We want a small folding camera quadcopter for people buying their first drone, and we plan on 200,000 a year. They'll fly it in the living room, and outdoors in dry, calm weather. It's flown from a 2.4 GHz hand transmitter, and the picture goes to their phone over Wi-Fi. They should be able to tilt the main view in flight from level to straight down, and switch to a second view that always looks down. It should hold its height by itself, show lights at the front, and sense obstacles ahead, behind and on both sides. We'll also sell it without the sensing, so that has to come off by hand.

It has to live in a jacket pocket or a small bag. Folded, blades included and the sensing taken off, keep it within 145 x 115 x 55 mm. In the air it can be up to 310 mm wide over the rotors. Ready to fly it should weigh no more than 150 g. Flight time is 0.13 hours, so just under 8 minutes, on a 3.7 V lithium battery that swaps without tools and charges from any ordinary USB supply in under three hours.

Beginners crash, so a blade that hits a curtain or a finger should give way, and a broken one should be changed at home with a small screwdriver. Somebody will also push an opened arm the wrong way: allow 15 N sideways at its end. A bad landing puts 10 N on one front leg, and a skid puts 5 N along the ground on it.

**Design reasoning**

Heights are measured from the floor.

**1. Lift and rotor size**

At the 150 g limit the weight is 0.15 x 9.81 = 1.47 N. I want about 1.5 times that at full throttle, so each rotor must give 0.55 N (4 x 0.55 = 2.2 N).

- *75 mm rotors* fold smaller and might do without gears. But ideal hover power goes with 1/diameter, so they need 116/75 = 1.5 times the power of 116 mm rotors.
- *116 mm rotors* span 2 x (82 + 58) = 280 mm with the front axes 82 mm from the centreline. That is inside 310 mm, so I take them.

**2. A motor that fits a flat arm**

I estimate 5.6 mN m per rotor at 7,000 rpm. A coreless 8.5 x 20 mm motor gives 1.2 mN m at 1.9 A, so direct drive fails. A 9-tooth pinion on a 48-tooth gear gives 1.2 x 5.33 x 0.88 = 5.6 mN m, with the motor at 37,300 rpm.

An upright motor with spur gears is the usual layout. Under the rear arm's roof, at 17 mm, a 20 mm can would end 3 mm below the floor. So the motor lies along the arm, which is 12.2 mm wide and 11 mm high, and drives a crown gear. Two foam pads keep the can from turning.

The rotor shaft runs in two bronze bushes. Its collar and the pressed-on hub take the upper bush between them with 0.1 mm of float. That sets the tooth overlap at about 0.6 mm without a gauge, and 0.5 mm remains when the rotor drops.

**3. Four arms beside one narrow body**

Arms folding in one plane would need a longer or wider body. I set the front arms' tops at 39.5 mm and the rear ones' at 18 mm, so they stack. The rear blades have about 0.6 mm under the front arms. The rear arms fold first, because the front legs sweep over their place. Fronts turn 113°, rears 119°.

Each arm's root is a closed 6 mm barrel on a 3.9 mm post of the lower shell, with its upper end in a socket of the top shell. The arm therefore stays put during assembly.

- **Detent:** the rotor's reaction on the arm is 5.6 mN m. A moulded finger drops into a notch and holds about 40 mN m in front and 35 behind.
- **Stop:** 15 N at the pod is 15 x 72 = 1,080 N mm, far beyond any detent. The ends of the slots take it, in the top shell for the front arms and in the lower shell for the rear ones, and the roots have walls of 3.4 mm in front and 2.2 mm behind.
- **Landing:** 10 N on a front leg gives 10 x 75 = 750 N mm. Over the 9.1 mm barrel that is 82 N at each end.
- **Skid:** 5 N x 28.5 mm = 143 N mm goes into the arm's cover. Over the 20 mm between its pod screws and its outer screw that is 7 N, and the rotor shaft stays out of it. That is a push along the arm. In a forward skid the 5 N points straight back, 65 mm out from the pivot: 325 N mm against the detent's 40, so the arm folds with its rotor turning. A lock, or a way to fold without harm, must be worked out.

The tail stands on two fins under the body.

**4. Blades that give way**

Fixed blades break, and they don't fold. Each blade hangs on a 2 mm pin. Spinning throws it straight, and a knock swings it back. One screw frees the cap over both blades of a rotor.

**5. Tilting the view**

The camera head turns on two trunnions. A servo on its axis would widen the nose, so a 2 g servo lies behind and works a link with equal 5 mm cranks. The cranks stand 45° to the link at both ends of the 90° travel, well away from dead centre. A torsion spring of at most 1.6 mN m takes up the play, and the servo is rated at 10 mN m. The second lens is fixed in the belly.

**6. Sensing above the blades**

Side sensors in the hull would have arms and rotors in view, and the front blades reach up to 49.4 mm. Four infrared emitters and one receiver go into a turret with its axis at 59 mm. It snaps into a keyed well and plugs in through four pins. Its cheeks enter before the pins meet their socket, so the pins are guided.

**7. Battery and current**

In hover I allow 1.3 A per motor and 0.7 A for the electronics: 5.9 A. An 800 mAh cell lasts 0.8 / 5.9 = 0.136 h. The pack slides in from the tail. A key stops it going in upside down, and a latch lets go at about 3 N. A charger in the pack's tail gives 0.5 A: 0.8 / 0.5 = 1.6 h, plus the taper at the end.

Full throttle draws 8.3 A, and the protection board cuts off at about 13 A. A blocked motor would draw 7 A, so the controller limits each to 2 A.

**8. Leads through a folding joint**

A hole through the pivot would mean threading the leads before fitting plugs. Instead they lie in an open groove under the root and round the barrel, plugs already on. Folding unwinds the front ones. It winds the rear ones on, and a bow of slack in the tail supplies the 9 mm.

**Making it, at 200,000 a year**

- Shells, nose, belly cover, arms and covers, hubs and caps, camera housing and lid, turret, battery case: ABS, injection moulded. Main walls are 1.0 to 1.1 mm, with about 1° of draft outside. The mould reaches the detent wedges and camera ears through openings in the shell, which saves slides.
- Blades: moulded polypropylene, which bends before it breaks.
- Crown gears and tilt link: moulded acetal. Pinions: moulded PA6. Both run dry.
- Headlight lenses: clear PS. Camera window: acrylic. Both moulded.
- Rotor shafts: stainless wire, cold headed and knurled.
- Tilt spring: wound spring steel. Foam parts: die-cut.
- Five FR4 boards, reflowed; parts with through pins are soldered afterwards.
- Bought: motors in two senses of rotation, bushes, servo, cell, lens modules, lamps, infrared parts, connectors and 38 thread-forming screws.

**Assembly**

1. Press pinions on motors, gears on shafts, and bushes into arms and covers.
2. Lay pads, motor and leads in the arm, and add the shaft. Press on the hub while the shaft's lower end can still be backed. Screw on the cover, then fit blades and cap.
3. Build the camera head. Put it into the belly cover with servo, link, video board and belly lens.
4. Screw the belly cover to the lower shell, then fit the flight board.
5. Set the arms on their posts and plug in the motors. Fit the nose with its lamps.
6. Close the top shell with four screws from below.
7. Build the turret and snap it in. Lay the cell and both boards in the battery's tray, weld on the lid, and slide the pack in.

For service, blades need one screw, the turret and battery none. A motor means opening the top shell.

**Check against the brief**

| Target | Verdict |
|---|---|
| 310 mm wide over the rotors | Met: 280 mm |
| Folded 145 x 115 x 55 mm | Met with the blades laid along the arms: 128 x about 100 x 49.4 mm. Arms and body are 75 mm wide; the blades add the rest, and nothing holds them in, so a clip for them has to be added |
| 150 g | To be tested: budget 111 g, but the parts as sized come to an estimated 128 g |
| 0.13 h of flight | Missed: 0.136 h on paper uses the whole cell, so the automatic landing would have to wait until 0.006 h, about 4% of the charge, is left. By then full thrust is down to about 1.1 times the weight. A larger cell or lighter parts must be worked out; a larger cell costs lift and needs a larger pack, as this one is full |
| USB charge under 3 h | To be tested: 1.6 h plus taper |
| View level to straight down | Met: 90° |
| Second view, height hold, four-way sensing, front lights, 2.4 GHz control, Wi-Fi picture | Provided by belly lens, barometer, turret, two headlights and the radios on the boards; performance to be tested |
| Sensing off by hand, battery without tools | Met: both are held by snaps, without screws, and the battery's latch lets go at about 3 N |
| Blade gives way to a curtain or finger | To be tested: it is hinged |
| Blade change with a small screwdriver | Met: one screw |
| 15 N on an arm, 10 N landing, 5 N skid | Skid missed: a forward one folds the front arm, which needs a lock or a way to fold without harm. The rest is to be tested on moulded parts |
| 200,000 a year | Processes suit it; cost not worked out |

Weak spots, accepted except where I name a remedy:

- Thrust falls with the battery. With the nose-heavy balance I estimate 1.45 times the weight of 128 g on a full cell and only 1.1 when it is nearly empty. At the 150 g limit that would be 1.24 and 0.94, so the 1.5 I wanted there is missed, and the craft would sink before the cell is empty. The flight controller must therefore watch the cell's voltage and land the craft by itself while it still has lift to spare. The model doesn't have this yet; tests at the final weight must set that voltage.
- The power budget of 17 W goes with 111 g. At 128 g hover takes about 5.9 x 3.7 = 22 W, so any extra mass costs flight time.
- Gears and bushes are unsealed, so sand will wear them. For flying outdoors this stays open: a shield at the shaft and finer openings in the arms need working out.
- Nothing stabilises the picture.

I haven't yet worked the cure for the flight time, or the others named above, into the model that follows. They and the tests for the landing voltage hold up its release.

design.py (build123d, millimetres) builds the pieces and their assembly, and ends with product, the parts list, where each made piece names the folder of its shop programs. Its other words: bodies: what moves as one, the first standing still; joins: how the copies of a body hold; joints: a tree, each at 0 in the pose drawn; stops: copies that meet at the end of a range; loops: pins that close a linkage; couples: gears, screws, belts and cables; followers: pushed along until they touch; springs: their two ends; cables: drawn only; order: each copy with the way it comes from, and how far; show: about six seconds of the product at work; limbs: a latch, tab or flap that bends as part of its piece; yearly: how many are made in a year; spec: the ratings, loads, sizes and flows of such a product; drives: what moves each axis; balances: it walks, flies, swims or balances. Part 1 of 3:

FILE: design.py
"""Folding camera quadcopter with an infrared turret. The nose points to -y; the aircraft's left is +x."""

import math
from collections import namedtuple
from functools import cache

from build123d import *


ADD, CUT, CLIP = Mode.ADD, Mode.SUBTRACT, Mode.INTERSECT
SIDES = (1, -1)

# ---- Mouldings and screws
WALL, THIN, DRAFT, SLIGHT = 1.1, 1.0, 1.0, 0.6  # walls, and the draft outside and on ribs
Screw = namedtuple("Screw", "d pilot clear head boss")
BIG = Screw(1.7, 1.35, 1.9, 3.6, 3.6)  # shells
SMALL = Screw(1.4, 1.1, 1.55, 3.0, 3.0)  # covers and boards

# ---- Body. Plans are left halves, front to rear: (x, y, corner radius)
TOP, BELLY, TAIL_FLOOR = 46.8, 5.5, 6.5
SEAM_HIGH, SEAM_LOW, SEAM_RAMP = 33.5, 16.5, (-8, 17)
HOOD_SIDE, TAIL = 24.3, 43.4
HOOD_PLAN = [(0, -71.3, 60), (14, -70.7, 7), (HOOD_SIDE, -60.4, 7), (HOOD_SIDE, -18, 1.5), (16, -9)]
# y, and the height at the crown, at the wing's root and at its edge
HOOD_ROWS = [(-73, 38.0, 37.3, 36.0), (-67, 41.7, 41.1, 39.4), (-61, 43.8, 43.2, 41.4), (-53, 45.5, 44.9, 42.7),
             (-42, 46.8, 46.2, 43.2), (-26, 47.9, 47.5, 43.4), (-7, 48.3, 48.0, 43.4)]
WING_ROOT, WING_EDGE, CHANNEL = 14.5, 22.6, 13.2
WING_END = ((15, -17.2, 47.7), (0.63, 0.39, 0.67))  # a point of the facet behind each wing, and its normal
# y, half width at the seam, height of the bevel's foot, half width of the top
SPINE_ROWS = [(-22, 18.4, 39.0, 13.9), (46, 17.2, 44.0, 13.4)]
TAIL_LEAN, TAIL_CORNER = 4, ((17.4, 37.0), (15.4, TAIL))
HIP_PLAN = [(12, 11.8), (25.2, 30.3, 1.5), (25.2, 37.5, 2), (15, 42.3), (12, 42.3)]
HIP_TOP, HIP_BLEND = ((18.7, 20.2, 24.4), (0.72, -0.14, 1)), (2.4, -0.14, 1)  # a point and the normal of its top, and that of its blend into the spine
HIP_PANEL, HIP_PANEL_FOOT, HIP_PANEL_DEPTH = (31.2, 35.3), 18, 0.5
CORNER_POST, CORNER_POST_RISE = (31.5, 32.7), 0.7  # a raised band up each rear corner of the spine: where its flank begins and ends
NOSE_SEAM = [(0, -67.4, 60), (13.5, -66.6, 8), (23, -56.4, 2), (30, -55.4)]
CHIN = ((-71, 32.4), (-34, 27.8))  # underside of the hood: (y, z)
TUB_FRONT, BAY_END = -41.6, 10
SCOOP, SCOOP_FLOOR, SCOOP_BACK = 10.6, 42.7, -57
GRILLE_SLOTS, GRILLE_PITCH, GRILLE_SLOT = 13, 1.65, 0.6  # bars as wide as a wall
VENT_PLAN, VENT_RISE = [(7.6, 18.5, 1.5), (7.6, 39.8, 0.8)], 0.8
VENT_SLOTS, VENT_PITCH, VENT_SLOT, VENT_SPAN = 8, 1.6, 0.55, (21.5, 35)  # bars as wide as a wall
GILLS, GILL_WIDTH, GILL = (9.8, 15.2, 20.6), 2.8, [(13.9, 49), (13.9, 45.3), (16.2, 41.9), (20, 41.9), (20, 49)]
KNOB, KNOB_D, KNOB_TOP = (12.8, 30.8), 7, 48.1
BUTTON_Y, BUTTON_HALF, BUTTON_SPAN, PLUNGER_Z = 4, 2.2, (-10.5, 6.5), 36.35
LIGHT, LIGHT_TURN, LIGHT_HOLE = (19.1, -65.6, 36.8), 45, 4.9
SHELL_SCREWS = [(21.3, -49), (16.4, 38.4)]
NOSE_SCREW, NOSE_LUG = (8, -64.6), (34.3, 39.5)
BELLY_SCREWS, BELLY_BOSS = [(14.1, -36.5), (-14.1, -36.5), (0, 6.4)], 11.5
DECK_WINDOWS = [(-7.5, 7.5, -25.5, 2.5), (10.3, 13.7, -14, 2.5), (-13.7, -10.3, -14, 2.5)]
FIN_X, FIN_SPAN = 8.5, (31, 41)  # the tail stands on two fins

# ---- Arms. In an arm's own frame the rotor's axis meets its top face at the origin and +x points outward
ARM_LENGTH, ARM_OFFSET, ARM_HALF, ARM_HEIGHT = 72, 5, 6.1, 11
PIVOT_X, FOLDED = 19.5, 87
Arm = namedtuple("Arm", "pivot_y way sweep top root_low root_high flare step_top step_low root_wall stub lead_way finger")
LeadWay = namedtuple("LeadWay", "angle mouth")  # where the leads meet the barrel, and how far from there they leave the wall
Finger = namedtuple("Finger", "thick ends foot wedge")  # thickness at the tip, ends from the pivot, z of the root, height of the wedge
FRONT = Arm(pivot_y=-26, way=1, sweep=26, top=39.5, root_low=32.2, root_high=38.3, flare=12, step_top=19, step_low=22,
            root_wall=3.4, stub=3, lead_way=LeadWay(33, 0.8), finger=Finger(1.45, (-4, 4), 27, 1.6))
REAR = Arm(pivot_y=31.2, way=-1, sweep=32, top=18, root_low=9.7, root_high=16.3, flare=18, step_top=22.5, step_low=24,
           root_wall=2.2, stub=4.5, lead_way=LeadWay(-91, 3.8), finger=Finger(0.95, (-4, 4), TAIL_FLOOR + WALL, 1.1))
ROOT_R, BAND_R, BARREL_D, BARREL_BORE, PIVOT_PLAY, COVER_END = 3.8, 4.6, 6, 4, 0.1, 11
LEAD_D, LEAD_WAY = 0.8, (2, 1.3)  # the motor's leads, and the width and height of their way under the band
DETENT_AT, FINGER_AT, DETENT_TIP, DETENT_FLANK, DETENT_PRELOAD = 4.1, 4.9, 0.8, 50, 0.07  # about 40 mN m in front and 35 behind
STOP_RIB = (-39.6, -38.2)  # backs the wall where the open front arm stops
POD_R, POD_CROWN_R, POD_CROWN, POD_WELL_R, POD_WELL = 9.2, 7.5, 2, 3.5, -0.3
POD_RIB_D, POD_RIB_ANGLE, POD_RIB_TOP, POD_BEAD, POD_BEAD_D = 2.2, 29, -1.2, (-7.5, 6), 1.7
COLLAR_FROM, COLLAR_TOP, COLLAR_SHIFT, COLLAR_R = 3.5, -5.2, 2.9, 8.5
KEY_X, KEY_DEPTH, KEY_HALF, KEY_LOW, COVER_PLAY = 9.6, 2.8, 1.8, -9, 0.05
ARM_HOLES, ARM_HOLE_Y, ARM_HOLE_D = (-12.2, -17.1, -22), 2.15, 2.2
EAR, EAR_SEAT, EAR_SPLIT, ARM_SCREW_X = (-10.5, 6.4), -9.8, -7, -41
LEG_X, LEG_TOP, LEG_TIP, FOOT = 3, (8.4, 11), (4.4, 6.4), (7, 3.5)

# ---- Rotor drive
MOTOR_D, MOTOR_LENGTH, MOTOR_FACE, MOTOR_Z, MOTOR_SHAFT = 8.5, 20, -8.6, -5.5, 1.0  # 8520 coreless can
SADDLES, MOTOR_PAD_X, MOTOR_FLOAT = (-14.65, -25.5), -20, 0.3
PAD, PAD_CORNER, PAD_GAP = (8, 4, 1), 0.6, 0.7  # self-adhesive foam pad, and what it is squeezed to over the servo
MODULE, PINION_TEETH, CROWN_TEETH, PINION_SHIFT, PRESSURE_ANGLE = 0.3, 9, 48, 0.3, 20
PINION_LENGTH, PINION_BORE, PINION_FROM, PINION_BACKLASH = 2.8, 0.98, -8.2, 0.02
CROWN_FACE, CROWN_WEB, CROWN_BACKLASH, CROWN_HUB_D = (6.9, 7.7), 0.9, 0.08, 4
SHAFT_D, SHAFT_END_D, SHAFT_SPAN, SHAFT_GRIP = 1.5, 1.4, (-11.8, 2.6), 0.02  # the knurls stand 0.1 over these diameters
SHAFT_COLLAR, END_FLOAT = (2.6, 0.5), 0.1
BUSH_D, BUSH_LENGTH, BUSH_FLANGE, BUSH_BORE, BUSH_SEAT = 3, 2.5, (4, 0.5), 1.54, 2.96
UPPER_BUSH, LOWER_BUSH = -2.6, -9.3  # where the flanges bear

# ---- Rotors
HUB_NECK, HUB_PLATE, HUB_WIDTH, HUB_COLUMN, HUB_WEB = 5.5, (4.1, 5.2), 6.4, (4, 7.1), 1.0
BLADE_PIVOT, BLADE_PIN, BLADE_EYE, BLADE_ROOT = 6, 2, 5.4, (5.3, 7.3)
CAP_LOW, CAP_PLATE, CAP_TOP, CAP_SEAT = 7.5, 8.5, 9.3, 8.1
# span, leading edge, trailing edge, pitch angle, thickness, rise
BLADE_ROWS = [(1.5, 1.9, -1.9, 0, 1.5, 0), (4.5, 2.4, -2.6, 5, 1.5, 0), (9, 3.7, -5.6, 21, 1.3, 0.3), (15, 4.6, -8.4, 27, 1.2, 0.6),
              (25, 4.6, -9.6, 23, 1.1, 0.9), (37, 4.6, -9.6, 18, 1.0, 1.5), (47, 3.6, -7, 14, 0.9, 2.2), (52, 1.6, -3.2, 12, 0.85, 2.6)]
BLADE_LAND, BLADE_CAMBER, BLADE_SWING = 0.7, 0.08, 95

# ---- Camera. In its own frame the tilt axis is x, up is y, and it looks along z
TILT_AXIS = (-51.5, SEAM_LOW)
CAMERA_HALF, CAMERA_LOW, CAMERA_HIGH, CAMERA_FRONT, CAMERA_BACK, CAMERA_CORNER = 9.3, -8.8, 7.6, 9.8, -3.5, 4.7
LENS_AT, WINDOW = (0.9, -1.9), (12.2, 10.8, 2.8)
BROW, BROW_DEPTH = (4, 6.3), 0.3  # a sunk field over the window, and as wide
RIBBON_END, RIBBON_NECK, RIBBON_WINDOW = 12.5, 6, 24  # widths of the 24-way ribbon, and the top of its opening in the front wall
TRUNNION_D, TRUNNION_END, EAR_D, EAR_SPAN, EAR_CAP = 3, 14.4, 10, (11.2, 13), (7, 16)
CRANK, CRANK_ANGLE, LINK_PIN, LINK_X, TILT_PLAY = 5, 27, 1.6, (-10.9, -9.8), 0.1
SPRING_WIRE, SPRING_R, SPRING_TURNS, SPRING_PITCH, SPRING_X, SPRING_LEGS, SPRING_PRELOAD = 0.25, 1.9, 4.5, 0.3, -9.55, (6.5, 11.3), 135
SERVO_AXIS, SERVO_X, SERVO_SIZE = (-35.6, 11.3), (-7, 7.5), (16, 8.2)
SERVO_PADS = [(s * 5.4, -31.7) for s in SIDES]
DOWN_LENS, DOWN_LENS_SIZE = (0, -9), (6.5, 2.6)

# ---- Turret
TURRET_Z, TURRET_HALF, TURRET_R, TURRET_FRONT, TURRET_KNEE, TURRET_BACK, TURRET_TAPER = 59, 12.6, 5.7, -41.8, -15.5, -4.5, (9, 4.4)
PORT_D, PORT_Y, EMITTER_D, RECEIVER_Y, RECEIVER_D = 5.6, -19, 3, -20.7, 4
NECK_HALF, NECK_SPAN, PLUG_Y, HOOK_HALF, HOOK_T = 6, (-30.9, -17.1), -24, 2.1, 1.1
SPIGOT, SPIGOT_KEY, SPIGOT_TIP, SPIGOT_PLAY, WELL_FOOT = (5.5, 4.5), 1.8, 37, 0.1, 41.5  # half sizes; the cut front corners are its key
TURRET_SCREWS, TURRET_BOARD_Z, RECEIVER_PITCH, BAFFLE = (-34, -13), 55.6, 2, (4.2, -25.3, -17.9)

# ---- Battery
BATTERY_HALF, BATTERY_SPAN, BATTERY_Z, CASE = 14, (-18.3, 49.7), (18.3, 31.1), 1.0
BATTERY_PLAY, BATTERY_KEY, BATTERY_NOSE = 0.3, (0.6, 0.9, 16), 1.2  # the key keeps it from going in upside down; the nose is chamfered
GRIPS, GRIP_RISE = (44.6, 46.3, 48), 0.5  # ribs on the sides of the end that stands out of the tail
CELL, CELL_Y, CELL_Z, CELL_PLAY, CELL_STOP_X = (25, 50, 8), 17.9, 21.5, 0.5, 9.6  # 802550 pouch
LATCH_HALF, LATCH_T, LATCH_ROOT, LATCH_END, BARB, TAB_HALF = 7.5, 1.5, 27, 52.5, 0.9, 5  # the latch lets go at about 3 N
RAIL_X, KEEPER_FROM, KEEPER_PLAY, CONTACT_Z, CONTACT_PITCH = 9, 36, 0.1, 24, 2.5
FENCE_X, FENCE_TOP, GUIDES, REAR_GUIDE, GUIDE_LENGTH = (14.45, 15.45), 21.5, (-7, 3), 15, 3

# ---- Boards
FLIGHT_HALF, FLIGHT_SPAN, FLIGHT_Z, FLIGHT_T = 15.4, (-42, 20), 33, 1.0
FLIGHT_SCREWS = [(s * x, y) for x, y in ((13, -38.5), (9.6, -21.5)) for s in SIDES]
FLIGHT_NOTCH = (12.6, -34.5, -21)  # round the front detents and leads
MOTOR_SOCKETS = {"FL": (9.2, -31.5), "FR": (-9.2, -31.5), "RL": (11.9, -13.8), "RR": (-11.9, -13.8)}
LAMP_SOCKETS, LINK_SOCKET, BATTERY_PLUG_Y, BAROMETER = [(7, -38.3), (-7, -38.3)], (0, -38.3), -20.3, (10.5, 15.5)
SMALL_T = 0.8
VIDEO_HALF, VIDEO_SPAN, VIDEO_Z, VIDEO_SCREWS = 16.5, (-22, 3.4), 10.6, [(12.8, 0.7), (-12.8, 0.7)]
VIDEO_LINK, VIDEO_SERVO, VIDEO_RIBBON, VIDEO_WAY = (12.55, -18.3), (-13.2, -18.3), (-0.65, -18.2), (12.4, -32.7)
VIDEO_AERIAL, RADIO_AERIAL, CELL_PADS = (-14.6, -5), (-13, 17.8), [(s * 6.4, -10.6) for s in SIDES]
TURRET_BOARD_HALF, TURRET_BOARD_SPAN = 9.9, (-38.6, -7)
FOAM = (5, 3, 0.6)  # side, thickness, corner
GUARD_HALF, GUARD_SPAN, GUARD_Z = 12.8, (-17.2, -8.8), 20.9
CHARGER_SPAN, CHARGER_Z, CHARGE_LAMP = (43.6, 48.5), 22, (-7.7, 46.3)
CHARGE_LEADS = [(11.3, -11.6, 47.2), (10.1, -10.2, 45.8)]  # plus and minus: x, and y on the protection board and on the charging board
USB_BODY = (7.5, 5, 2.45)  # Micro-USB B receptacle


# ======== Features. Each one works on the part that is being built.
def tan(degrees):
    return math.tan(math.radians(degrees))


def polar(r, degrees):
    return r * math.cos(math.radians(degrees)), r * math.sin(math.radians(degrees))


def sided(corners, side):
    return [(side * c[0], *c[1:]) for c in corners]


def both(half):
    """A whole outline from its left half."""
    return [*half, *sided([c for c in half[::-1] if c[0]], -1)]


def box(x0, x1, y0, y1, r=0):
    return [(x0, y0, r), (x1, y0, r), (x1, y1, r), (x0, y1, r)]


def outline(corners, inset=0.0, plane=Plane.XY):
    """A polygon with rounded corners, set in by inset."""
    spots = [Vector(c[0], c[1]) for c in corners]
    way = math.copysign(1, sum(a.cross(b).Z for a, b in zip(spots, spots[1:] + spots[:1])))
    turns = []
    for k, corner in enumerate(corners):
        into, out = (spots[k] - spots[k - 1]).normalized(), (spots[(k + 1) % len(spots)] - spots[k]).normalized()
        bend, mean = math.atan2(into.cross(out).Z, into.dot(out)), (into + out).normalized()
        tip = spots[k] + Vector(-mean.Y, mean.X) * (way * inset / math.cos(bend / 2))
        r = max(corner[2] - inset * math.copysign(1, bend * way), 0.15) if corner[2:] and corner[2] else 0
        turns.append((tip - into * r * math.tan(abs(bend) / 2), into, tip + out * r * math.tan(abs(bend) / 2)))
    edges = []
    for (start, into, end), after in zip(turns, turns[1:] + turns[:1]):
        if (end - start).length > 1e-6:
            edges.append(Edge.make_tangent_arc(start, into, end))
        edges.append(Edge.make_line(end, after[0]))
    return plane * Face(Wire(edges))


def level(z):
    return Plane.XY.offset(z)


def station(y):
    return Plane.XZ.offset(-y)


def prism(corners, z0, z1, inset=0.0, draft=DRAFT, edge=0.0, mode=ADD):
    """The outline at z0, drafted toward z1, with a chamfer of edge there."""
    if not draft and not edge:
        return extrude(outline(corners, inset, level(z0)), z1 - z0, dir=(0, 0, 1), mode=mode)
    stops = [(z0, 0), *[(z1 + math.copysign(edge, z0 - z1), 0)] * bool(edge), (z1, edge)]
    loft([outline(corners, inset + more + abs(z - z0) * tan(draft), level(z)) for z, more in stops], ruled=True, mode=mode)


def spun(profile, at=Plane.XY, mode=ADD):
    """A profile (r, z), revolved about the z of a plane, or about the upright through a point."""
    at = at if isinstance(at, Plane) else Plane((*at, 0))
    revolve(at * outline(profile, plane=Plane.XZ), Axis(at.origin, at.z_dir), mode=mode)


def post(at, z0, z1, d, draft=SLIGHT, edge=0.0, mode=ADD):
    """A round post or hole, d across at z0, drafted toward z1, with a chamfer of edge there."""
    r = d / 2 - abs(z1 - z0) * tan(draft)
    spun([(0, z0), (d / 2, z0), *[(r, z1 + math.copysign(abs(edge), z0 - z1))] * bool(edge), (r - edge, z1), (0, z1)], at, mode)


def pilot(at, z0, z1, screw):
    """The cored hole of a thread-forming screw, with its lead-in at z0."""
    lead = z0 + math.copysign(0.25, z1 - z0)
    spun([(0, z0), (screw.pilot / 2 + 0.2, z0), (screw.pilot / 2, lead), (screw.pilot / 2, z1), (0, z1)], at, CUT)


def screw_seat(at, outside, seat, end, screw):
    """A counterbore from outside to seat, and a clearance hole on to end."""
    post(at, seat, outside, screw.head, -SLIGHT, mode=CUT)
    post(at, seat, end, screw.clear, 0, mode=CUT)


def across(profile, x0, x1, inset=0.0, mode=ADD):
    """A profile (y, z), extruded along x."""
    extrude(outline(profile, inset, Plane.YZ.offset(x0)), x1 - x0, dir=(1, 0, 0), mode=mode)


def along(profile, y0, y1, inset=0.0, mode=ADD):
    """A profile (x, z), extruded along y."""
    extrude(outline(profile, inset, station(y0)), y1 - y0, dir=(0, 1, 0), mode=mode)


def facet(point, normal, inset=0.0, sides=SIDES):
    """Takes off what lies outside a plane, on both sides of the aircraft."""
    for s in sides:
        out = Vector(s * normal[0], *normal[1:]).normalized()
        split(bisect_by=Plane(Vector(s * point[0], *point[1:]) - out * inset, z_dir=out), keep=Keep.BOTTOM)


def axis_x(y, z):
    return Plane((0, y, z), x_dir=(0, 1, 0), z_dir=(1, 0, 0))


def spaced(count, pitch):
    return [(k - (count - 1) / 2) * pitch for k in range(count)]


# ======== Skins: the outside at inset 0, the room inside at inset WALL
def hood_section(k, inset):
    y, crown, root, edge = HOOD_ROWS[k]
    before, after = HOOD_ROWS[max(k - 1, 0)], HOOD_ROWS[min(k + 1, len(HOOD_ROWS) - 1)]
    drop = inset * math.hypot(1, (after[1] - before[1]) / (after[0] - before[0]))
    wing = (root - edge) / (WING_EDGE - WING_ROOT)
    half = [(0, crown - drop), (8, crown - (crown - root) / 5 - drop), (WING_ROOT, root - drop * math.hypot(1, wing / 2)),
            (18.8, root - (root - edge) * 0.46 - drop * math.hypot(1, wing)), (WING_EDGE - inset * 0.5, edge - drop * 0.9),
            (24.5 - inset * 0.8, edge - 1.9 - drop * 0.6), (25.8 - inset, edge - 4.6 - drop * 0.3)]
    top = [Vector(x, y, z) for x, z in sided(half[:0:-1], -1) + half]
    steps = [-28, -25, -22.6, -18.8, -14.5, -8, 0, 8, 14.5, 18.8, 22.6, 25, 28]
    skirt = [top[-1], Vector(top[-1].X, y, 24), Vector(top[0].X, y, 24), top[0]]
    return Face(Wire([Edge.make_spline(top, parameters=steps), *(Edge.make_line(a, b) for a, b in zip(skirt, skirt[1:]))]))


def spine_section(y, rise, inset):
    first, last = SPINE_ROWS
    _, half, bevel, top = (a + (b - a) * (y - first[0]) / (last[0] - first[0]) for a, b in zip(first, last))
    half += rise
    side = [(half + 4.5 * tan(DRAFT), SEAM_LOW - 4.5), (half - (bevel - SEAM_LOW) * tan(DRAFT), bevel, 1.5), (top, TOP, 1.5)]
    return outline(both(side), inset, station(y))


def hood_plan(inset, z0, z1):
    """The hood's outline, widest at the seam."""
    prism(both(HOOD_PLAN), z0, z1, inset - abs(SEAM_HIGH - z0) * tan(DRAFT), mode=CLIP)


@cache
def upper_skin(inset):
    with BuildPart() as hood:
        loft([hood_section(k, inset) for k in range(len(HOOD_ROWS))])
        hood_plan(inset, 28, 52)
        facet(*WING_END, inset)
        along(both([(CHANNEL, TOP), (CHANNEL + 4, TOP + 4)]), -50, 0, -inset, CUT)  # channel between the wings
        scoop = [box(-SCOOP - more / 2, SCOOP + more / 2, -69, SCOOP_BACK + more, 1) for more in (0, 3)]
        loft([outline(c, -inset, level(SCOOP_FLOOR + up - inset)) for c, up in zip(scoop, (0, 3.6))], ruled=True, mode=CUT)
    with BuildPart() as spine:
        first, last = SPINE_ROWS
        stations = zip((first[0], *CORNER_POST, last[0]), (0, 0, CORNER_POST_RISE, CORNER_POST_RISE))
        loft([spine_section(y, rise, inset) for y, rise in stations], ruled=True)
        (x0, y0), (x1, y1) = TAIL_CORNER
        facet((0, TAIL, SEAM_LOW), (0, 1, tan(TAIL_LEAN)), inset, (1,))
        facet((x0, y0, SEAM_LOW), (y1 - y0, x0 - x1, 0.12), inset)
        facet((0, 40, TOP), (0, 1, 1), inset, (1,))
        for s in SIDES:
            for y0, y1 in [(GILLS[0] - 2.5, GILLS[-1] + 2.5)] if inset else [(y - GILL_WIDTH / 2, y + GILL_WIDTH / 2) for y in GILLS]:
                along(sided(GILL, s), y0, y1, -inset, CUT)
            post((s * KNOB[0], KNOB[1]), KNOB_TOP - inset, 40, KNOB_D - 2 * inset, -DRAFT)
        prism(both(VENT_PLAN), TOP - 0.4 - inset, TOP + VENT_RISE - inset, inset * 0.6, 35)
    with BuildPart() as hip:
        for normal in (HIP_TOP[1], HIP_BLEND):
            with BuildPart():
                prism(HIP_PLAN, SEAM_LOW - 3, 34, inset - 3 * tan(DRAFT))
                facet(HIP_TOP[0], normal, inset, (1,))
    with BuildPart() as skin:
        add([hood.part, spine.part, hip.part, hip.part.mirror(Plane.YZ)])
    return skin.part


def tub_plan(front=TUB_FRONT):
    (y0, wide, *_), (y1, narrow, *_) = SPINE_ROWS
    half = wide - 0.2
    return both([(half - 1.8, front), (half, front + 1.8), (half, y0 + 0.2 * (y1 - y0) / (wide - narrow)), *TAIL_CORNER])


@cache
def lower_skin(inset):
    above = 3  # the skin runs on past the seam
    with BuildPart() as chin:
        (y0, z0), (y1, z1) = CHIN
        across([(y0 - 8, z0 + 8 * (z0 - z1) / (y1 - y0)), (y1, z1), (0, z1), (0, 38), (y0 - 8, 38)], -30, 30, inset)
        hood_plan(inset, SEAM_HIGH + above, 25)
    with BuildPart() as tub:
        prism(tub_plan(), SEAM_HIGH + above, TAIL_FLOOR + inset, inset - (SEAM_HIGH + above - SEAM_LOW) * tan(DRAFT), edge=1.2 - inset * 0.6)
        across([(-60, 0), (BAY_END + 0.3, 0), (BAY_END, SEAM_LOW), (-60, SEAM_LOW)], -30, 30, -inset, CUT)  # bay of the belly cover
    with BuildPart() as hip:
        prism(HIP_PLAN, SEAM_LOW + above, TAIL_FLOOR + inset, inset - above * tan(DRAFT), edge=1.2 - inset * 0.6)
        facet((0, BAY_END + 6, 0), (0, -1, -tan(DRAFT)), inset, (1,))
    with BuildPart() as skin:
        add([chin.part, tub.part, hip.part, hip.part.mirror(Plane.YZ)])
    return skin.part


@cache
def belly_skin(inset):
    with BuildPart() as skin:
        plan = tub_plan()
        plan = both([*plan[:2], (plan[1][0] - 0.2, BAY_END - 0.2)])
        prism(plan, SEAM_LOW + 2, BELLY + inset, inset - 2 * tan(2.5), 2.5, 1.2 - inset * 0.6)
    return skin.part


def below_seam(mode):
    """All that lies under the seam between the shells."""
    across([(-120, -40), (100, -40), (100, SEAM_LOW), (SEAM_RAMP[1], SEAM_LOW), (SEAM_RAMP[0], SEAM_HIGH), (-120, SEAM_HIGH)], -80, 80, mode=mode)


def nose_zone(gap, mode, top=52):
    """All that lies ahead of the nose's seam."""
    prism(both([*NOSE_SEAM, (30, -80)]), 30, top, -gap - (41.5 - 30) * tan(2), 2, mode=mode)


def pivot(arm, side):
    return side * PIVOT_X, arm.pivot_y


def root_edges(arm):
    """The two edges of an arm, from its pivot: the one that leads on opening, and the one that leads on folding."""
    return ([polar(ROOT_R, 240), (arm.flare, -ARM_OFFSET - ARM_HALF, 6)], [(9, ARM_HALF - ARM_OFFSET, 4), polar(ROOT_R, 70)])


def arm_slot(arm, side, z0, z1, mode=CUT):
    """The room that an arm's root sweeps; its ends are the stops."""
    opening, folding = root_edges(arm)
    path = [(-arm.sweep, c) for c in [*opening, (28, opening[1][1])]] + [(30, (34, 0))] + [(FOLDED, c) for c in [(28, folding[0][1]), *folding]]
    swept = [(Vector(*c[:2]).rotate(Axis.Z, angle), c[2:]) for angle, c in path]
    prism([(side * (PIVOT_X + p.X), arm.pivot_y + arm.way * p.Y, *r) for p, r in swept], z0, z1, 0, -DRAFT, mode=mode)
    post(pivot(arm, side), z0, z1, 2 * BAND_R + 0.6, -DRAFT, mode=mode)


def turned(corners, about, degrees):
    return [(about[0] + p.X, about[1] + p.Y) for c in corners for p in [Vector(*c[:2]).rotate(Axis.Z, degrees)]]


def wedge(about, degrees, tip=DETENT_AT, out=0.0):
    """The wedge of a detent, pointing at a pivot from that direction, moved out by so much."""
    back, spread = FINGER_AT + 0.3, lambda r: DETENT_TIP / 2 + (r - out - DETENT_AT) / tan(DETENT_FLANK)
    return turned([(tip, -spread(tip)), (back, -spread(back)), (back, spread(back)), (tip, spread(tip))], about, degrees)


def detent_finger(arm, side):
    """A flat leaf with a wedge at its tip, which drops into the notches of the arm's band."""
    thick, (y0, y1), foot, height = arm.finger
    tip = arm.root_high - 0.1
    prism(sided(box(PIVOT_X - FINGER_AT - thick, PIVOT_X - FINGER_AT, arm.pivot_y + y0, arm.pivot_y + y1), side), tip, foot - 0.3, draft=-SLIGHT)
    prism(sided(wedge(pivot(arm, 1), 180), side), tip, tip - height, draft=0)


def wedge_window(arm, side, mode):
    """The opening under a wedge, through which the mould reaches it."""
    x, floor = PIVOT_X - FINGER_AT, SEAM_LOW if arm is FRONT else TAIL_FLOOR
    prism(sided(box(x, x + 1.8, arm.pivot_y - 1.2, arm.pivot_y + 1.2), side), arm.root_high - 0.1 - arm.finger.wedge, floor - 0.5, draft=-SLIGHT, mode=mode)


def pivot_post(arm, side):
    """It runs through the whole barrel of the arm, which stands on three ribs."""
    (x, y), top = pivot(arm, 1), arm.root_high + arm.stub - 0.2
    floor = (CHIN[1][1] if arm is FRONT else TAIL_FLOOR) + WALL / 2
    post((side * x, y), floor, top, BARREL_BORE - PIVOT_PLAY + 2 * (arm.root_low - floor) * tan(SLIGHT), edge=0.4)
    for rib in (box(x - 0.5, x + 0.5, y - BAND_R, y + BAND_R), box(x, x + BAND_R - 0.1, y - 0.5, y + 0.5)):
        prism(sided(rib, side), arm.root_low - 0.1, floor, draft=-SLIGHT)
    post((side * x, y), top, top - 6, 1.8, mode=CUT)


def ear_half(way):
    """One half of both bearing ears of the camera: way 1 above the tilt axis, -1 below it."""
    (y, z), r = TILT_AXIS, EAR_D / 2
    with BuildPart() as ear:
        across([(y - r, z - r, r - 0.01), (TUB_FRONT + 0.8, z - r - 0.4), (TUB_FRONT + 0.8, z + r + 0.4), (y - r, z + r, r - 0.01)], *EAR_SPAN)
        prism(box(*EAR_SPAN, y - 10, y + 15), z, z + way * 7, 0.02, mode=CLIP)
        spun([(0, 12), (EAR_CAP[0] / 2, 12), (EAR_CAP[0] / 2, EAR_CAP[1] - 0.6), (EAR_CAP[0] / 2 - 0.5, EAR_CAP[1] - 0.1), (0, EAR_CAP[1])], axis_x(y, z))
        post(axis_x(y, z), 10, TRUNNION_END + 0.3, TRUNNION_D + TILT_PLAY, 0, mode=CUT)
        facet((0, 0, z), (0, 0, -way), sides=(1,))
    return [ear.part, ear.part.mirror(Plane.YZ)]


def light_plane(side):
    x, y = polar(1, LIGHT_TURN - 90)
    return Plane((side * LIGHT[0], *LIGHT[1:]), x_dir=(0, 0, 1), z_dir=(side * x, y, 0))


@cache
def upper_shell():
    """Top shell and nose in one, before they are parted."""
    with BuildPart() as shell:
        add(upper_skin(0))
        below_seam(CUT)
        add(upper_skin(WALL), mode=CUT)
    return shell.part


def battery_door(mode):
    half, top, (key, rise, _) = BATTERY_HALF + BATTERY_PLAY, BATTERY_Z[1] + BATTERY_PLAY, BATTERY_KEY
    along(both([(half + 0.16, SEAM_LOW - 1), (half, top, 1.2), (key + 0.6, top), (key + 0.5, top + rise)]), 37.5, 50, mode=mode)


def spigot_plan():
    (x, y), key = SPIGOT, SPIGOT_KEY
    return both([(x - key, PLUG_Y - y), (x, PLUG_Y - y + key), (x, PLUG_Y + y)])


def turret_well(more, mode):
    prism(spigot_plan(), TOP, WELL_FOOT, -SPIGOT_PLAY - more, SLIGHT, mode=mode)


# ======== Body pieces
def make_top_shell():
    with BuildPart() as shell:
        add(upper_shell())
        nose_zone(0.1, CUT)
        battery_door(CUT)
        with BuildPart():
            for s in SIDES:
                prism(sided(box(FLIGHT_HALF + 0.8, 26, *STOP_RIB), s), SEAM_HIGH, 50, draft=-SLIGHT)
            add(upper_skin(WALL / 2), mode=CLIP)
        with BuildPart(mode=CUT):
            for s in SIDES:
                arm_slot(FRONT, s, FRONT.root_high + 0.2, SEAM_HIGH - 1, ADD)
        with BuildPart(mode=Mode.PRIVATE) as inside:
            for s in SIDES:
                for (x, y), seam in zip(SHELL_SCREWS, (SEAM_HIGH, SEAM_LOW)):
                    post((s * x, y), seam, 50, BIG.boss, -SLIGHT)
                x, y = SHELL_SCREWS[0]  # web between the front boss and the wall
                prism(sided(box(x, 26, y - 1.5, y + 1.5), s), SEAM_HIGH, 50, draft=-SLIGHT)
                for arm in (FRONT, REAR):  # sockets of the arms' stubs
                    r, y = BARREL_D / 2 + 1.2, arm.pivot_y
                    prism(sided([(PIVOT_X - r, y - r, r - 0.3), (26, y - r), (26, y + r), (PIVOT_X - r, y + r, r - 0.3)], s), arm.root_high + 0.2, 50, draft=-SLIGHT)
                with BuildPart():  # a keeper with a ramp holds the battery down over its latch
                    z = BATTERY_Z[1] + KEEPER_PLAY
                    prism(sided(box(RAIL_X - WALL / 2, RAIL_X + WALL / 2, KEEPER_FROM, 46), s), z, 50, draft=-SLIGHT)
                    facet((0, TAIL - 4, z), (0, 0.15, -1), sides=(1,))
            post((0, BUTTON_Y), PLUNGER_Z, 50, 2, -SLIGHT)  # plunger of the power button
            with BuildPart():  # well for the turret's spigot, open where the hooks catch under the roof
                prism(spigot_plan(), WELL_FOOT, TOP, -THIN - SPIGOT_PLAY, -SLIGHT)
                prism(box(-HOOK_HALF - 0.6, HOOK_HALF + 0.6, *NECK_SPAN), TOP, WELL_FOOT, draft=-SLIGHT, mode=CUT)
            add(upper_skin(WALL / 2), mode=CLIP)
        add(inside.part)
        with BuildPart(mode=Mode.PRIVATE) as hollows:
            for s in SIDES:
                for arm in (FRONT, REAR):
                    post(pivot(arm, s), arm.root_high, 50, BARREL_D + PIVOT_PLAY)
                    post(pivot(arm, s), arm.root_high + 0.6, arm.root_high + 0.1, BARREL_D + PIVOT_PLAY - 0.03, -35)
            add(upper_skin(WALL + 0.05), mode=CLIP)
        add(hollows.part, mode=CUT)
        for s in SIDES:
            for (x, y), seam in zip(SHELL_SCREWS, (SEAM_HIGH, SEAM_LOW)):
                pilot((s * x, y), seam, seam + 6.5, BIG)
            spun([(1.9, KNOB_TOP - 0.1), (3.1, KNOB_TOP - 0.1), (2.9, KNOB_TOP + 0.35), (2.1, KNOB_TOP + 0.35)], (s * KNOB[0], KNOB[1]))
            post((s * KNOB[0], KNOB[1]), KNOB_TOP - 0.1, KNOB_TOP + 0.35, 1.8, 20)
            prism(sided(box(HIP_PLAN[1][0] - HIP_PANEL_DEPTH, 27, *HIP_PANEL), s), HIP_PANEL_FOOT, 26, draft=-DRAFT, mode=CUT)
        turret_well(0, CUT)
        prism(spigot_plan(), TOP - 0.4, TOP + 0.1, 0.02 - SPIGOT_PLAY, -35, mode=CUT)  # its lead-in
        with BuildSketch(level(SCOOP_FLOOR - 2)):  # grille behind the scoop
            with Locations(*[(x, SCOOP_BACK + 0.7) for x in spaced(GRILLE_SLOTS, GRILLE_PITCH)]):
                Rectangle(GRILLE_SLOT, 2)
        extrude(amount=7, mode=CUT)
        with BuildSketch(level(TOP - 1.6)):
            with Locations(*[(x, sum(VENT_SPAN) / 2) for x in spaced(VENT_SLOTS, VENT_PITCH)]):  # tail vent
                Rectangle(VENT_SLOT, VENT_SPAN[1] - VENT_SPAN[0])
            for more, mode in ((1, ADD), (0, CUT)):  # the power button is a tab of the shell
                add(outline(both([(BUTTON_HALF + more, BUTTON_SPAN[0]), (BUTTON_HALF + more, BUTTON_SPAN[1] + more, 1 + more)])), mode=mode)
        extrude(amount=4, mode=CUT)
        post((0, BUTTON_Y), TOP, TOP + 0.6, 3.6, 10, 0.2)
    return shell.part


def make_nose():
    x, y = NOSE_SCREW
    with BuildPart() as nose:
        add(upper_shell())
        with BuildPart():  # two webs carry the screw lugs, which reach under the top shell
            for s in SIDES:
                prism(sided(box(x - 0.7, x + 0.7, -72, y), s), NOSE_LUG[0], 45, draft=-SLIGHT)
            add(upper_skin(WALL / 2), mode=CLIP)
        nose_zone(-0.1, CLIP)
        for s in SIDES:
            prism(sided(box(x - 0.7, x + 0.7, y - 3.2, y), s), *NOSE_LUG, draft=SLIGHT)
            post((s * x, y), *NOSE_LUG, SMALL.boss + 0.4)
            pilot((s * x, y), NOSE_LUG[0], NOSE_LUG[1] - THIN, SMALL)
            post(light_plane(s), -2, 1, LIGHT_HOLE, 0, mode=CUT)
    return nose.part


def chin_height(y):
    (y0, z0), (y1, z1) = CHIN
    return z0 + (z1 - z0) * (y - y0) / (y1 - y0)


SPRING_SEAT = TILT_AXIS[1] - SPRING_R - SPRING_WIRE / 2


def link_notch(z0, z1, mode):
    """Way for the tilt link through the front wall; the tilt spring bears on its floor."""
    prism(box(LINK_X[0] - 0.25, LINK_X[1] + 1, TUB_FRONT - 1, TUB_FRONT + 2), z0, z1, -0.05, mode=mode)


def ribbon_notch(z0, z1, mode):
    """Way for the camera's ribbon through the front wall; it is high enough for the ribbon to pass over the tilted lid."""
    prism(box(-RIBBON_NECK / 2 - 0.4, RIBBON_NECK / 2 + 0.4, TUB_FRONT - 1, TUB_FRONT + 2), z0, z1, draft=-DRAFT, mode=mode)


def ear_windows(mode):
    """Air inlets in the hood's underside, through which the mould reaches the ears."""
    for s in SIDES:
        prism(sided(box(EAR_SPAN[0] - 0.6, EAR_CAP[1] + 0.3, TILT_AXIS[0] - EAR_D / 2 - 0.6, TUB_FRONT - 0.3), s), SEAM_LOW, SEAM_HIGH + 1, draft=-0.9, mode=mode)


def lower_slots(mode):
    """The rear arms stop on the ends of theirs; the front ones stop on the top shell."""
    for s in SIDES:
        arm_slot(FRONT, s, FRONT.root_low - 0.1, SEAM_HIGH + 1, mode)
        prism(sided(box(22, 26, STOP_RIB[0] - 0.4, FRONT.pivot_y), s), FRONT.root_low - 0.1, SEAM_HIGH + 1, draft=-DRAFT, mode=mode)
        arm_slot(REAR, s, REAR.root_low - 0.1, SEAM_LOW + 1, mode)


def make_lower_shell():
    deck, (x0, x1) = SEAM_LOW + WALL, FENCE_X
    with BuildPart() as shell:
        add(lower_skin(0))
        below_seam(CLIP)
        add(lower_skin(WALL), mode=CUT)
        lower_slots(CUT)
        with BuildPart(mode=Mode.PRIVATE) as inside:
            for s in SIDES:
                for (x, y), seam in zip(SHELL_SCREWS, (SEAM_HIGH, SEAM_LOW)):
                    post((s * x, y), seam, 0, BIG.head + 1.9, -SLIGHT)
                post((s * NOSE_SCREW[0], NOSE_SCREW[1]), NOSE_LUG[0], 0, SMALL.head + 1.9, -SLIGHT)
                with BuildPart():  # a stiff box on the wall carries the front detent
                    thick, (y0, y1), foot, _ = FRONT.finger
                    x, y = PIVOT_X - FINGER_AT, FRONT.pivot_y
                    prism(sided(box(x - thick - 0.3, PIVOT_X, y + y0 - 0.2, y + y1 + 0.2), s), foot, SEAM_LOW, draft=-SLIGHT)
                    prism(sided(box(x + 0.3, PIVOT_X + 1, y + y0 + 0.8, y + y1 - 0.8), s), foot, SEAM_LOW, draft=SLIGHT, mode=CUT)
                prism(sided(box(RAIL_X - WALL / 2, RAIL_X + WALL / 2, BATTERY_SPAN[0] - 1, 46), s), BATTERY_Z[0], 0, draft=-SLIGHT)  # battery rail
                x, y = FLIGHT_SCREWS[2]  # the battery stops on a rib, and not on its plug
                prism(sided(box(x - 0.6, x + 0.6, y, BATTERY_SPAN[0] - BATTERY_PLAY - 0.1), s), BATTERY_Z[1] - 1.5, 0, draft=-SLIGHT)
                # The rear leads lie between the wall and a fence, which guides the battery and carries the flight board on its posts
                prism(sided(box(x0, x1, BATTERY_SPAN[0] + 2, BAY_END + 1), s), FENCE_TOP, SEAM_LOW, draft=-SLIGHT)
                for y in GUIDES:
                    prism(sided(box(x0, x1, y - GUIDE_LENGTH / 2, y + GUIDE_LENGTH / 2), s), FLIGHT_Z, SEAM_LOW, -0.01, -SLIGHT)
                y = REAR_GUIDE  # the first guide that the battery meets has a ramp, and shields the leads where they rise
                prism(sided([(x0, y - 0.5), (16.1, y - 0.5), (16.1, y + 2), (15.1, y + 2), (x0, y + 0.4)], s), FLIGHT_Z, 0, draft=-SLIGHT)
                across([(y - 0.9, 0), (y + 2.4, 0), (y + 2.2, SEAM_LOW - 0.1), (y - 0.7, SEAM_LOW + 1.7)], s * 15.8, s * 20)
            for at in FLIGHT_SCREWS:
                post(at, FLIGHT_Z, 0, SMALL.boss, -SLIGHT)
            add(lower_skin(WALL / 2), mode=CLIP)
        add(inside.part)
        for arm in (FRONT, REAR):
            for s in SIDES:
                pivot_post(arm, s)
                detent_finger(arm, s)
                wedge_window(arm, s, CUT)
        sill = [(TAIL - WALL, SEAM_LOW), (TAIL, SEAM_LOW), (TAIL, BATTERY_Z[0] - 0.6), (TAIL - 0.6, BATTERY_Z[0]), (TAIL - WALL, BATTERY_Z[0])]
        across(sill, -BATTERY_HALF, BATTERY_HALF)  # it leads the battery in, and its latch catches behind it
        for s in SIDES:  # pads over the ears
            prism(sided(box(EAR_SPAN[0] - 0.3, EAR_SPAN[1] + 0.3, TUB_FRONT - 0.6, TUB_FRONT + 0.5), s), SEAM_LOW, chin_height(TUB_FRONT) + 0.5, draft=-SLIGHT)
        ear_windows(CUT)
        add(ear_half(1))
        for at in BELLY_SCREWS:
            post(at, BELLY_BOSS, SEAM_LOW + 0.5, SMALL.boss, -SLIGHT)
            pilot(at, BELLY_BOSS, SEAM_LOW, SMALL)
        for x, y in SERVO_PADS:  # lands for the servo's pads
            prism(box(x - PAD[1] / 2, x + PAD[1] / 2, y - PAD[0] / 2, y + PAD[0] / 2), SERVO_AXIS[1] + SERVO_SIZE[1] / 2 + PAD_GAP, SEAM_LOW + 0.3, draft=0)
        for at in FLIGHT_SCREWS:
            pilot(at, FLIGHT_Z, FLIGHT_Z - 6, SMALL)
        for s in SIDES:
            prism(sided(box(FIN_X - 0.9, FIN_X + 0.9, *FIN_SPAN, 0.8), s), TAIL_FLOOR + 0.5, 0, draft=2)
            for (x, y), seam in zip(SHELL_SCREWS, (SEAM_HIGH, SEAM_LOW)):
                screw_seat((s * x, y), seam - 11, seam - 1.2, seam, BIG)
            screw_seat((s * NOSE_SCREW[0], NOSE_SCREW[1]), 30, NOSE_LUG[0] - 1.2, NOSE_LUG[0] + 1, SMALL)
        link_notch(SEAM_LOW - 1, 21.2, CUT)
        ribbon_notch(RIBBON_WINDOW, SEAM_LOW - 1, CUT)
        with BuildSketch(level(SEAM_LOW - 0.5)):  # ways through the deck
            with Locations((-9.4, -34.5)):  # the servo's horn and link
                Rectangle(3.6, 2 * (-34.5 - TUB_FRONT - WALL))
            with Locations((0, -36.2)):  # the camera's ribbon
                Rectangle(RIBBON_NECK + 0.6, 2 * (-36.2 - TUB_FRONT - WALL))
            with Locations(VIDEO_WAY):  # the video lead
                RectangleRounded(7.4, 3.8, 0.6)
            for window in DECK_WINDOWS:  # air for the video board, between and beside the battery's rails
                add(outline(box(*window, 1)))
        extrude(amount=deck - SEAM_LOW + 0.6, mode=CUT)
        with BuildSketch(level(TAIL_FLOOR - 0.5)):  # tail vents
            with Locations(*[(x, y) for x in spaced(5, 2.8) for y in (20, 33)]):
                Rectangle(1.6, 11)
        extrude(amount=2, mode=CUT)
    return shell.part


def make_belly_cover():
    floor, (x0, x1), (length, height) = BELLY + WALL, SERVO_X, SERVO_SIZE
    y0 = SERVO_AXIS[0] - height / 2
    with BuildPart() as cover:
        add(belly_skin(0))
        facet((0, 0, SEAM_LOW), (0, 0, 1), sides=(1,))
        add(belly_skin(WALL), mode=CUT)
        with BuildPart(mode=Mode.PRIVATE) as inside:
            for at in BELLY_SCREWS:
                post(at, BELLY_BOSS, BELLY, SMALL.head + 1.9, -SLIGHT)
            for at in VIDEO_SCREWS:
                post(at, VIDEO_Z, BELLY, SMALL.boss, -SLIGHT)
            for s in SIDES:  # rests of the video board
                prism(sided(box(14, 18, VIDEO_SPAN[0] + 8, VIDEO_SPAN[0] + 9), s), VIDEO_Z, BELLY, draft=-SLIGHT)
            for wall in (box(x0 - 1.1, x0 - 0.1, y0 + 11.5, y0 + length + 1.1), box(x1 + 0.1, x1 + 1.1, TUB_FRONT, y0 + length + 1.1),
                         box(x0 - 1.1, x1 + 1.1, y0 + length + 0.1, y0 + length + 1.1), box(x0, x1, TUB_FRONT, y0 - 0.1)):  # the servo's pocket
                prism(wall, SERVO_AXIS[1] - 1.4, BELLY, draft=0)
            for x in spaced(2, 10):  # and the ribs that it lies on
                prism(box(x - 1, x + 1, y0 - 0.2, y0 + length + 0.2), SERVO_AXIS[1] - height / 2, BELLY, draft=0)
            half = DOWN_LENS_SIZE[0] / 2 + 1.1
            prism(box(-half, half, DOWN_LENS[1] - half, DOWN_LENS[1] + half), floor + 1.2, BELLY, draft=0)
            add(belly_skin(WALL / 2), mode=CLIP)
        add(inside.part)
        add(ear_half(-1))
        prism(box(-half, half, DOWN_LENS[1] - half, DOWN_LENS[1] + half), floor, floor + 2, 1, draft=0, mode=CUT)
        post(DOWN_LENS, BELLY + 0.3, BELLY - 1, 8, 10)
        post(DOWN_LENS, floor + 0.1, BELLY - 1.1, 4.7, 0, mode=CUT)
        for at in BELLY_SCREWS:
            screw_seat(at, BELLY - 1, BELLY_BOSS - 1.1, BELLY_BOSS, SMALL)
        for at in VIDEO_SCREWS:
            pilot(at, VIDEO_Z, floor - 0.2, SMALL)
        link_notch(SEAM_LOW + 1, SPRING_SEAT, CUT)
        ribbon_notch(SEAM_LOW - 0.9, SEAM_LOW + 1, CUT)
        with BuildSketch(level(BELLY - 0.5)):  # vents under the video board
            with Locations(*[(s * x, -11) for s in SIDES for x in (6.4, 9, 11.6)]):
                Rectangle(1.4, 16)
        extrude(amount=2, mode=CUT)
    return cover.part


def make_headlight_lens():
    r = LIGHT_HOLE / 2 - 0.03
    with BuildPart() as lens:
        spun([(1.5, -4), (r - 0.35, -4), (r - 0.04, -3.7), (r, 0.08), (3.1, 0.08), (3.05, 0.6), (2.3, 0.6), (1.3, 1.5, 3), (0, 1.5), (0, 0.3), (1.46, 0.3, 1.2)])
    return lens.part


# ======== Arms, drawn with the pivot on their +y side; the other hand is the mirror image
ARM_PIVOT = (-ARM_LENGTH, ARM_OFFSET)


def arm_plan(arm):
    opening, folding = ([(c[0] - ARM_LENGTH, c[1] + ARM_OFFSET, *c[2:]) for c in edge] for edge in root_edges(arm))
    return [*opening, (-3, -ARM_HALF), (-3, ARM_HALF), *folding]


def arm_top(arm, drop=0.0):
    """The top line (x, z), from the pod to the root."""
    x, z = arm.step_top - ARM_LENGTH, arm.root_high - arm.top
    return [(30, -drop), (x + drop * 0.3, -drop), (x - 2.5 + drop * 0.3, z - drop), (-100, z - drop)]


def arm_bottom(arm, lift=0.0):
    """The bottom line (x, z), from the root to the pod."""
    x, z = arm.step_low - ARM_LENGTH, arm.root_low - arm.top
    return [(-100, z + lift), (x - 4.6 + lift * 0.4, z + lift), (x + lift * 0.4, lift - ARM_HEIGHT), (30, lift - ARM_HEIGHT)]


@cache
def arm_skin(arm, inset):
    low = -ARM_HEIGHT - 2 * bool(inset)
    with BuildPart() as skin:
        prism(arm_plan(arm), low, 0.01, inset - (-ARM_HEIGHT - low) * tan(DRAFT), edge=0 if inset else 0.45)
        along(arm_top(arm, inset) + arm_bottom(arm, low + ARM_HEIGHT), -20, 20, mode=CLIP)
        shoulder = [(POD_R - 0.2, 0.3, 0.6), (POD_CROWN_R + 0.1, 0.3), (POD_CROWN_R, POD_CROWN, 0.7), (0, POD_CROWN)]
        room = [(POD_R - 0.2 - inset, 0.3 - inset), (POD_CROWN_R - inset, 0.3 - inset), (POD_CROWN_R - inset, POD_CROWN - inset),
                (POD_WELL_R + inset, POD_CROWN - inset), (POD_WELL_R + inset, POD_WELL - inset), (0, POD_WELL - inset)]
        spun([(0, low), (POD_R - inset, low), *(room if inset else shoulder)])
        if not inset:
            post((0, 0), POD_WELL, POD_CROWN + 1, 2 * POD_WELL_R, 0, mode=CUT)
    return skin.part


def collar_gap(mode):
    """Where the cover's collar takes the place of the pod's wall."""
    prism(box(COLLAR_FROM, 14, -12, 12), COLLAR_TOP, -ARM_HEIGHT - 1, draft=-DRAFT, mode=mode)


def ear_gaps(mode):
    """Where the cover's ears stand in the arm's walls."""
    half = SMALL.boss / 2 + 0.35
    prism(box(EAR[0] - half, EAR[0] + half, -9, 9), EAR_SPLIT, -ARM_HEIGHT - 1, draft=-DRAFT, mode=mode)


def root_walls(arm, play):
    """Thick walls that carry the arm's bending and the stop's force into the ring."""
    with BuildPart() as walls:
        prism(box(-90, arm.step_low - ARM_LENGTH - 1 + play, -20, 20), 1, -ARM_HEIGHT - 1)
        prism(arm_plan(arm), -ARM_HEIGHT - 1, 1, arm.root_wall + play, mode=CUT)
    return walls.part


def motor_bed(mode=CUT, more=0.0):
    post(axis_x(0, MOTOR_Z), MOTOR_FACE - MOTOR_LENGTH - MOTOR_FLOAT, MOTOR_FACE + 0.1, MOTOR_D + more, 0, mode=mode)

def lead_way(arm, mode):
    """A groove in the root's underside, into which the leads are laid from the channel to the barrel."""
    (angle, mouth), (width, height), low = arm.lead_way, LEAD_WAY, arm.root_low - arm.top
    r = BARREL_D / 2 - 0.1
    plan = [(r, -mouth - 5.5), (r + width, -mouth - 5.5), (r + width, -mouth), (8, -mouth), (8, 6), (0, 6), (0, 0), (1.5, -2.4), (r, -4)]
    prism(turned([(x, arm.way * y) for x, y in plan], ARM_PIVOT, angle), low + height, low - 1, draft=-SLIGHT, mode=mode)


@cache
def arm_body(arm):
    low, high = arm.root_low - arm.top, arm.root_high - arm.top
    back, band = MOTOR_FACE - MOTOR_LENGTH, low + LEAD_WAY[1]
    with BuildPart() as body:
        add(arm_skin(arm, 0))
        post(ARM_PIVOT, high, band, 2 * BAND_R, -SLIGHT)  # band for the detent's notches
        for s in SIDES:  # beads between pod and arm
            post((POD_BEAD[0], s * POD_BEAD[1]), -ARM_HEIGHT, -0.5, POD_BEAD_D, edge=0.3)
        with BuildPart(mode=CUT):
            add(arm_skin(arm, THIN))
            add(root_walls(arm, 0), mode=CUT)
            post(ARM_PIVOT, high - 2 * THIN, high, 2 * COVER_END, 0, mode=CUT)  # a thicker roof at the root
        with BuildPart(mode=Mode.PRIVATE) as inside:
            for x in SADDLES:
                prism(box(x - 0.5, x + 0.5, -7, 7), MOTOR_Z + 0.1, 0, draft=-SLIGHT)
            for x in (back - MOTOR_FLOAT - 1, MOTOR_FACE + 0.1):  # the motor's end stops
                prism(box(x, x + 1, -7, 7), -3.2, 0, draft=0)
            motor_bed(more=-0.04)
            post((ARM_SCREW_X, 0), -ARM_HEIGHT + 2.3, 0, SMALL.boss, -SLIGHT)
            post((0, 0), UPPER_BUSH, 0, BUSH_D + 2, 0)
            add(arm_skin(arm, THIN / 2), mode=CLIP)
        add(inside.part)
        post((0, 0), UPPER_BUSH, 0, BUSH_SEAT, 0, mode=CUT)
        post((0, 0), UPPER_BUSH + 0.3, UPPER_BUSH - 0.1, BUSH_SEAT, -35, mode=CUT)
        pilot((ARM_SCREW_X, 0), -ARM_HEIGHT + 2.3, -3, SMALL)
        # Pod: two ribs, a key that locates the cover's collar and takes its screw, and two screw ears
        for s in SIDES:
            post(polar(POD_R - 0.05, s * POD_RIB_ANGLE), COLLAR_TOP, POD_RIB_TOP, POD_RIB_D, edge=0.4)
        collar_gap(CUT)
        prism(box(KEY_X - KEY_DEPTH / 2, KEY_X + KEY_DEPTH / 2, -KEY_HALF, KEY_HALF, 0.4), KEY_LOW, COLLAR_TOP + 0.4, draft=SLIGHT)
        pilot((KEY_X, 0), KEY_LOW, COLLAR_TOP - 0.3, SMALL)
        for s in SIDES:
            post((EAR[0], s * EAR[1]), EAR_SPLIT, -1.6, SMALL.boss, edge=0.5)
            pilot((EAR[0], s * EAR[1]), EAR_SPLIT, -2.5, SMALL)
        ear_gaps(CUT)
        with BuildSketch(level(-THIN - 0.2)):  # cooling holes over the motor
            with Locations(*[(x, s * ARM_HOLE_Y) for x in ARM_HOLES for s in SIDES]):
                Circle(ARM_HOLE_D / 2)
        extrude(amount=2, mode=CUT)
        # Root: a closed barrel on the lower shell's post, whose upper end is a stub in the top shell
        lead_way(arm, CUT)
        post(ARM_PIVOT, high, low, BARREL_D, SLIGHT)
        post(ARM_PIVOT, high, high + arm.stub, BARREL_D, SLIGHT, 0.4)
        post(ARM_PIVOT, low, high + arm.stub, BARREL_BORE, mode=CUT)
        post(ARM_PIVOT, low + 0.3, low - 0.1, BARREL_BORE - 0.02, -35, mode=CUT)
        for angle in (180 + arm.sweep, 180 - FOLDED):  # the wedge bears on a notch's flanks, and not on its floor
            prism(wedge(ARM_PIVOT, angle, DETENT_AT - 0.1, DETENT_PRELOAD), high + 0.1, band - 0.1, draft=SLIGHT, mode=CUT)
    return body.part


def leg(arm, inset, mode=ADD):
    """The front leg or the rear foot."""
    top = -ARM_HEIGHT + (THIN + 0.5 if inset else 0.3)
    if arm is REAR:
        return post((0, 0), top, -ARM_HEIGHT - FOOT[1] + inset, FOOT[0] - 2 * inset, 8, 0 if inset else 0.5, mode)
    rings = []
    for (length, width), z in ((LEG_TOP, top), (LEG_TIP, -arm.top + inset)):
        x, y, c = length / 2, width / 2, length * 0.27
        half = [(x - c, -y), (x, c - y), (x, y - c), (x - c, y)]
        rings.append(outline([(LEG_X + u, v) for u, v in both(half)], inset * 0.95, level(z)))
    loft(rings, ruled=True, mode=mode)


@cache
def arm_cover(arm):
    floor, fit, spigot = -ARM_HEIGHT + THIN, THIN + 0.15, POD_R - THIN - 2 * tan(DRAFT) - COVER_PLAY
    with BuildPart() as cover:
        prism(arm_plan(arm), -ARM_HEIGHT, 0, fit, DRAFT)
        along(arm_bottom(arm) + (arm_bottom(arm, WALL + 0.1)[:2] + arm_bottom(arm, THIN)[2:])[::-1], -20, 20, mode=CLIP)
        add(root_walls(arm, 0.15), mode=CUT)
        prism(box(-90, COVER_END - ARM_LENGTH, -20, 20), -ARM_HEIGHT, 0, draft=0, mode=CUT)
        post((0, 0), -ARM_HEIGHT, KEY_LOW, 2 * spigot, DRAFT, 0.3)  # spigot in the pod, which lines up the two bushes
        with BuildPart():  # collar round the pod's outer side
            post((COLLAR_SHIFT, 0), -ARM_HEIGHT, COLLAR_TOP - 0.05, 2 * COLLAR_R, DRAFT)
            prism(box(COLLAR_FROM + 0.25, 14, -12, 12), -ARM_HEIGHT, 0, mode=CLIP)
            post((0, 0), KEY_LOW, 0, 2 * (POD_R - THIN), -DRAFT, mode=CUT)
        with BuildPart(mode=CUT):  # in front, two ribs tie the leg to the screw ears
            post((0, 0), floor, 0, 2 * (spigot - WALL), -DRAFT)
            for s in SIDES if arm is FRONT else ():
                prism(box(-POD_R, 0, s * 2.9, s * 3.9), floor, KEY_LOW, draft=0, mode=CUT)
        prism(box(7, 14, -KEY_HALF - COVER_PLAY, KEY_HALF + COVER_PLAY), KEY_LOW, 0, draft=-DRAFT, mode=CUT)  # notch for the key
        post((KEY_X, 0), -ARM_HEIGHT, KEY_LOW, SMALL.clear, 0, mode=CUT)
        leg(arm, 0)
        if arm is FRONT:
            leg(arm, THIN, CUT)
        with BuildPart():  # saddles under the motor; the wide one carries the screw ears
            prism(box(SADDLES[1] - 0.55, SADDLES[1] + 0.55, -ARM_HALF + 1.3, ARM_HALF - 1.3), floor, MOTOR_Z - 2, draft=0)
            x0, x1, edge = EAR[0] - SMALL.boss / 2, EAR[0] + SMALL.boss / 2, ARM_HALF - fit - 0.05
            prism(box(x0, x1, -edge, edge), floor, EAR_SEAT, draft=0)
            prism(box(x0, x1, -EAR[1], EAR[1]), EAR_SEAT, EAR_SPLIT)
            motor_bed(more=-0.04)
        with BuildPart():  # seat of the lower bush
            leg(arm, THIN / 2)
            post((0, 0), floor, -arm.top, BUSH_D + 2, -SLIGHT, mode=CLIP)
        post((0, 0), LOWER_BUSH, LOWER_BUSH - BUSH_LENGTH - 0.4 - THIN, BUSH_D + 2, 0, 0.3)
        post((0, 0), LOWER_BUSH, LOWER_BUSH - BUSH_LENGTH - 0.4, BUSH_SEAT, 0, mode=CUT)
        post((0, 0), LOWER_BUSH - 0.3, LOWER_BUSH + 0.1, BUSH_SEAT, -35, mode=CUT)
        for s in SIDES:
            post((EAR[0], s * EAR[1]), EAR_SEAT, EAR_SPLIT, SMALL.boss + 0.5, DRAFT)
            post((EAR[0], s * EAR[1]), EAR_SEAT, EAR_SPLIT, SMALL.clear, 0, mode=CUT)
        post((ARM_SCREW_X, 0), floor, -ARM_HEIGHT + 2.3, SMALL.head + 1.9, 0)
        screw_seat((ARM_SCREW_X, 0), -ARM_HEIGHT - 1, -ARM_HEIGHT + 1.3, 0, SMALL)
        with BuildSketch(level(-ARM_HEIGHT)):  # cooling slots under the motor
            with Locations(*[(x, s * ARM_HOLE_Y) for x in ARM_HOLES[1:] for s in SIDES]):
                Rectangle(2.4, 1.2)
        extrude(amount=THIN, mode=CUT)
    return cover.part


def handed(shape, hand):
    with BuildPart() as piece:
        add(shape if hand > 0 else shape.mirror(Plane.XZ))
    return piece.part


def make_front_left_arm():
    return handed(arm_body(FRONT), 1)


def make_front_right_arm():
    return handed(arm_body(FRONT), -1)


def make_rear_left_arm():
    return handed(arm_body(REAR), -1)


def make_rear_right_arm():
    return handed(arm_body(REAR), 1)


def make_front_left_cover():
    return handed(arm_cover(FRONT), 1)


def make_front_right_cover():
    return handed(arm_cover(FRONT), -1)


def make_rear_left_cover():
    return handed(arm_cover(REAR), -1)


def make_rear_right_cover():
    return handed(arm_cover(REAR), 1)


# ======== Rotor drive
PINION_R = MODULE * PINION_TEETH / 2
PINION_TIP, PINION_ROOT = PINION_R + MODULE * (1 + PINION_SHIFT), PINION_R - MODULE * (1.25 - PINION_SHIFT)
PINION_BASE = PINION_R * math.cos(math.radians(PRESSURE_ANGLE))
RATIO = CROWN_TEETH / PINION_TEETH
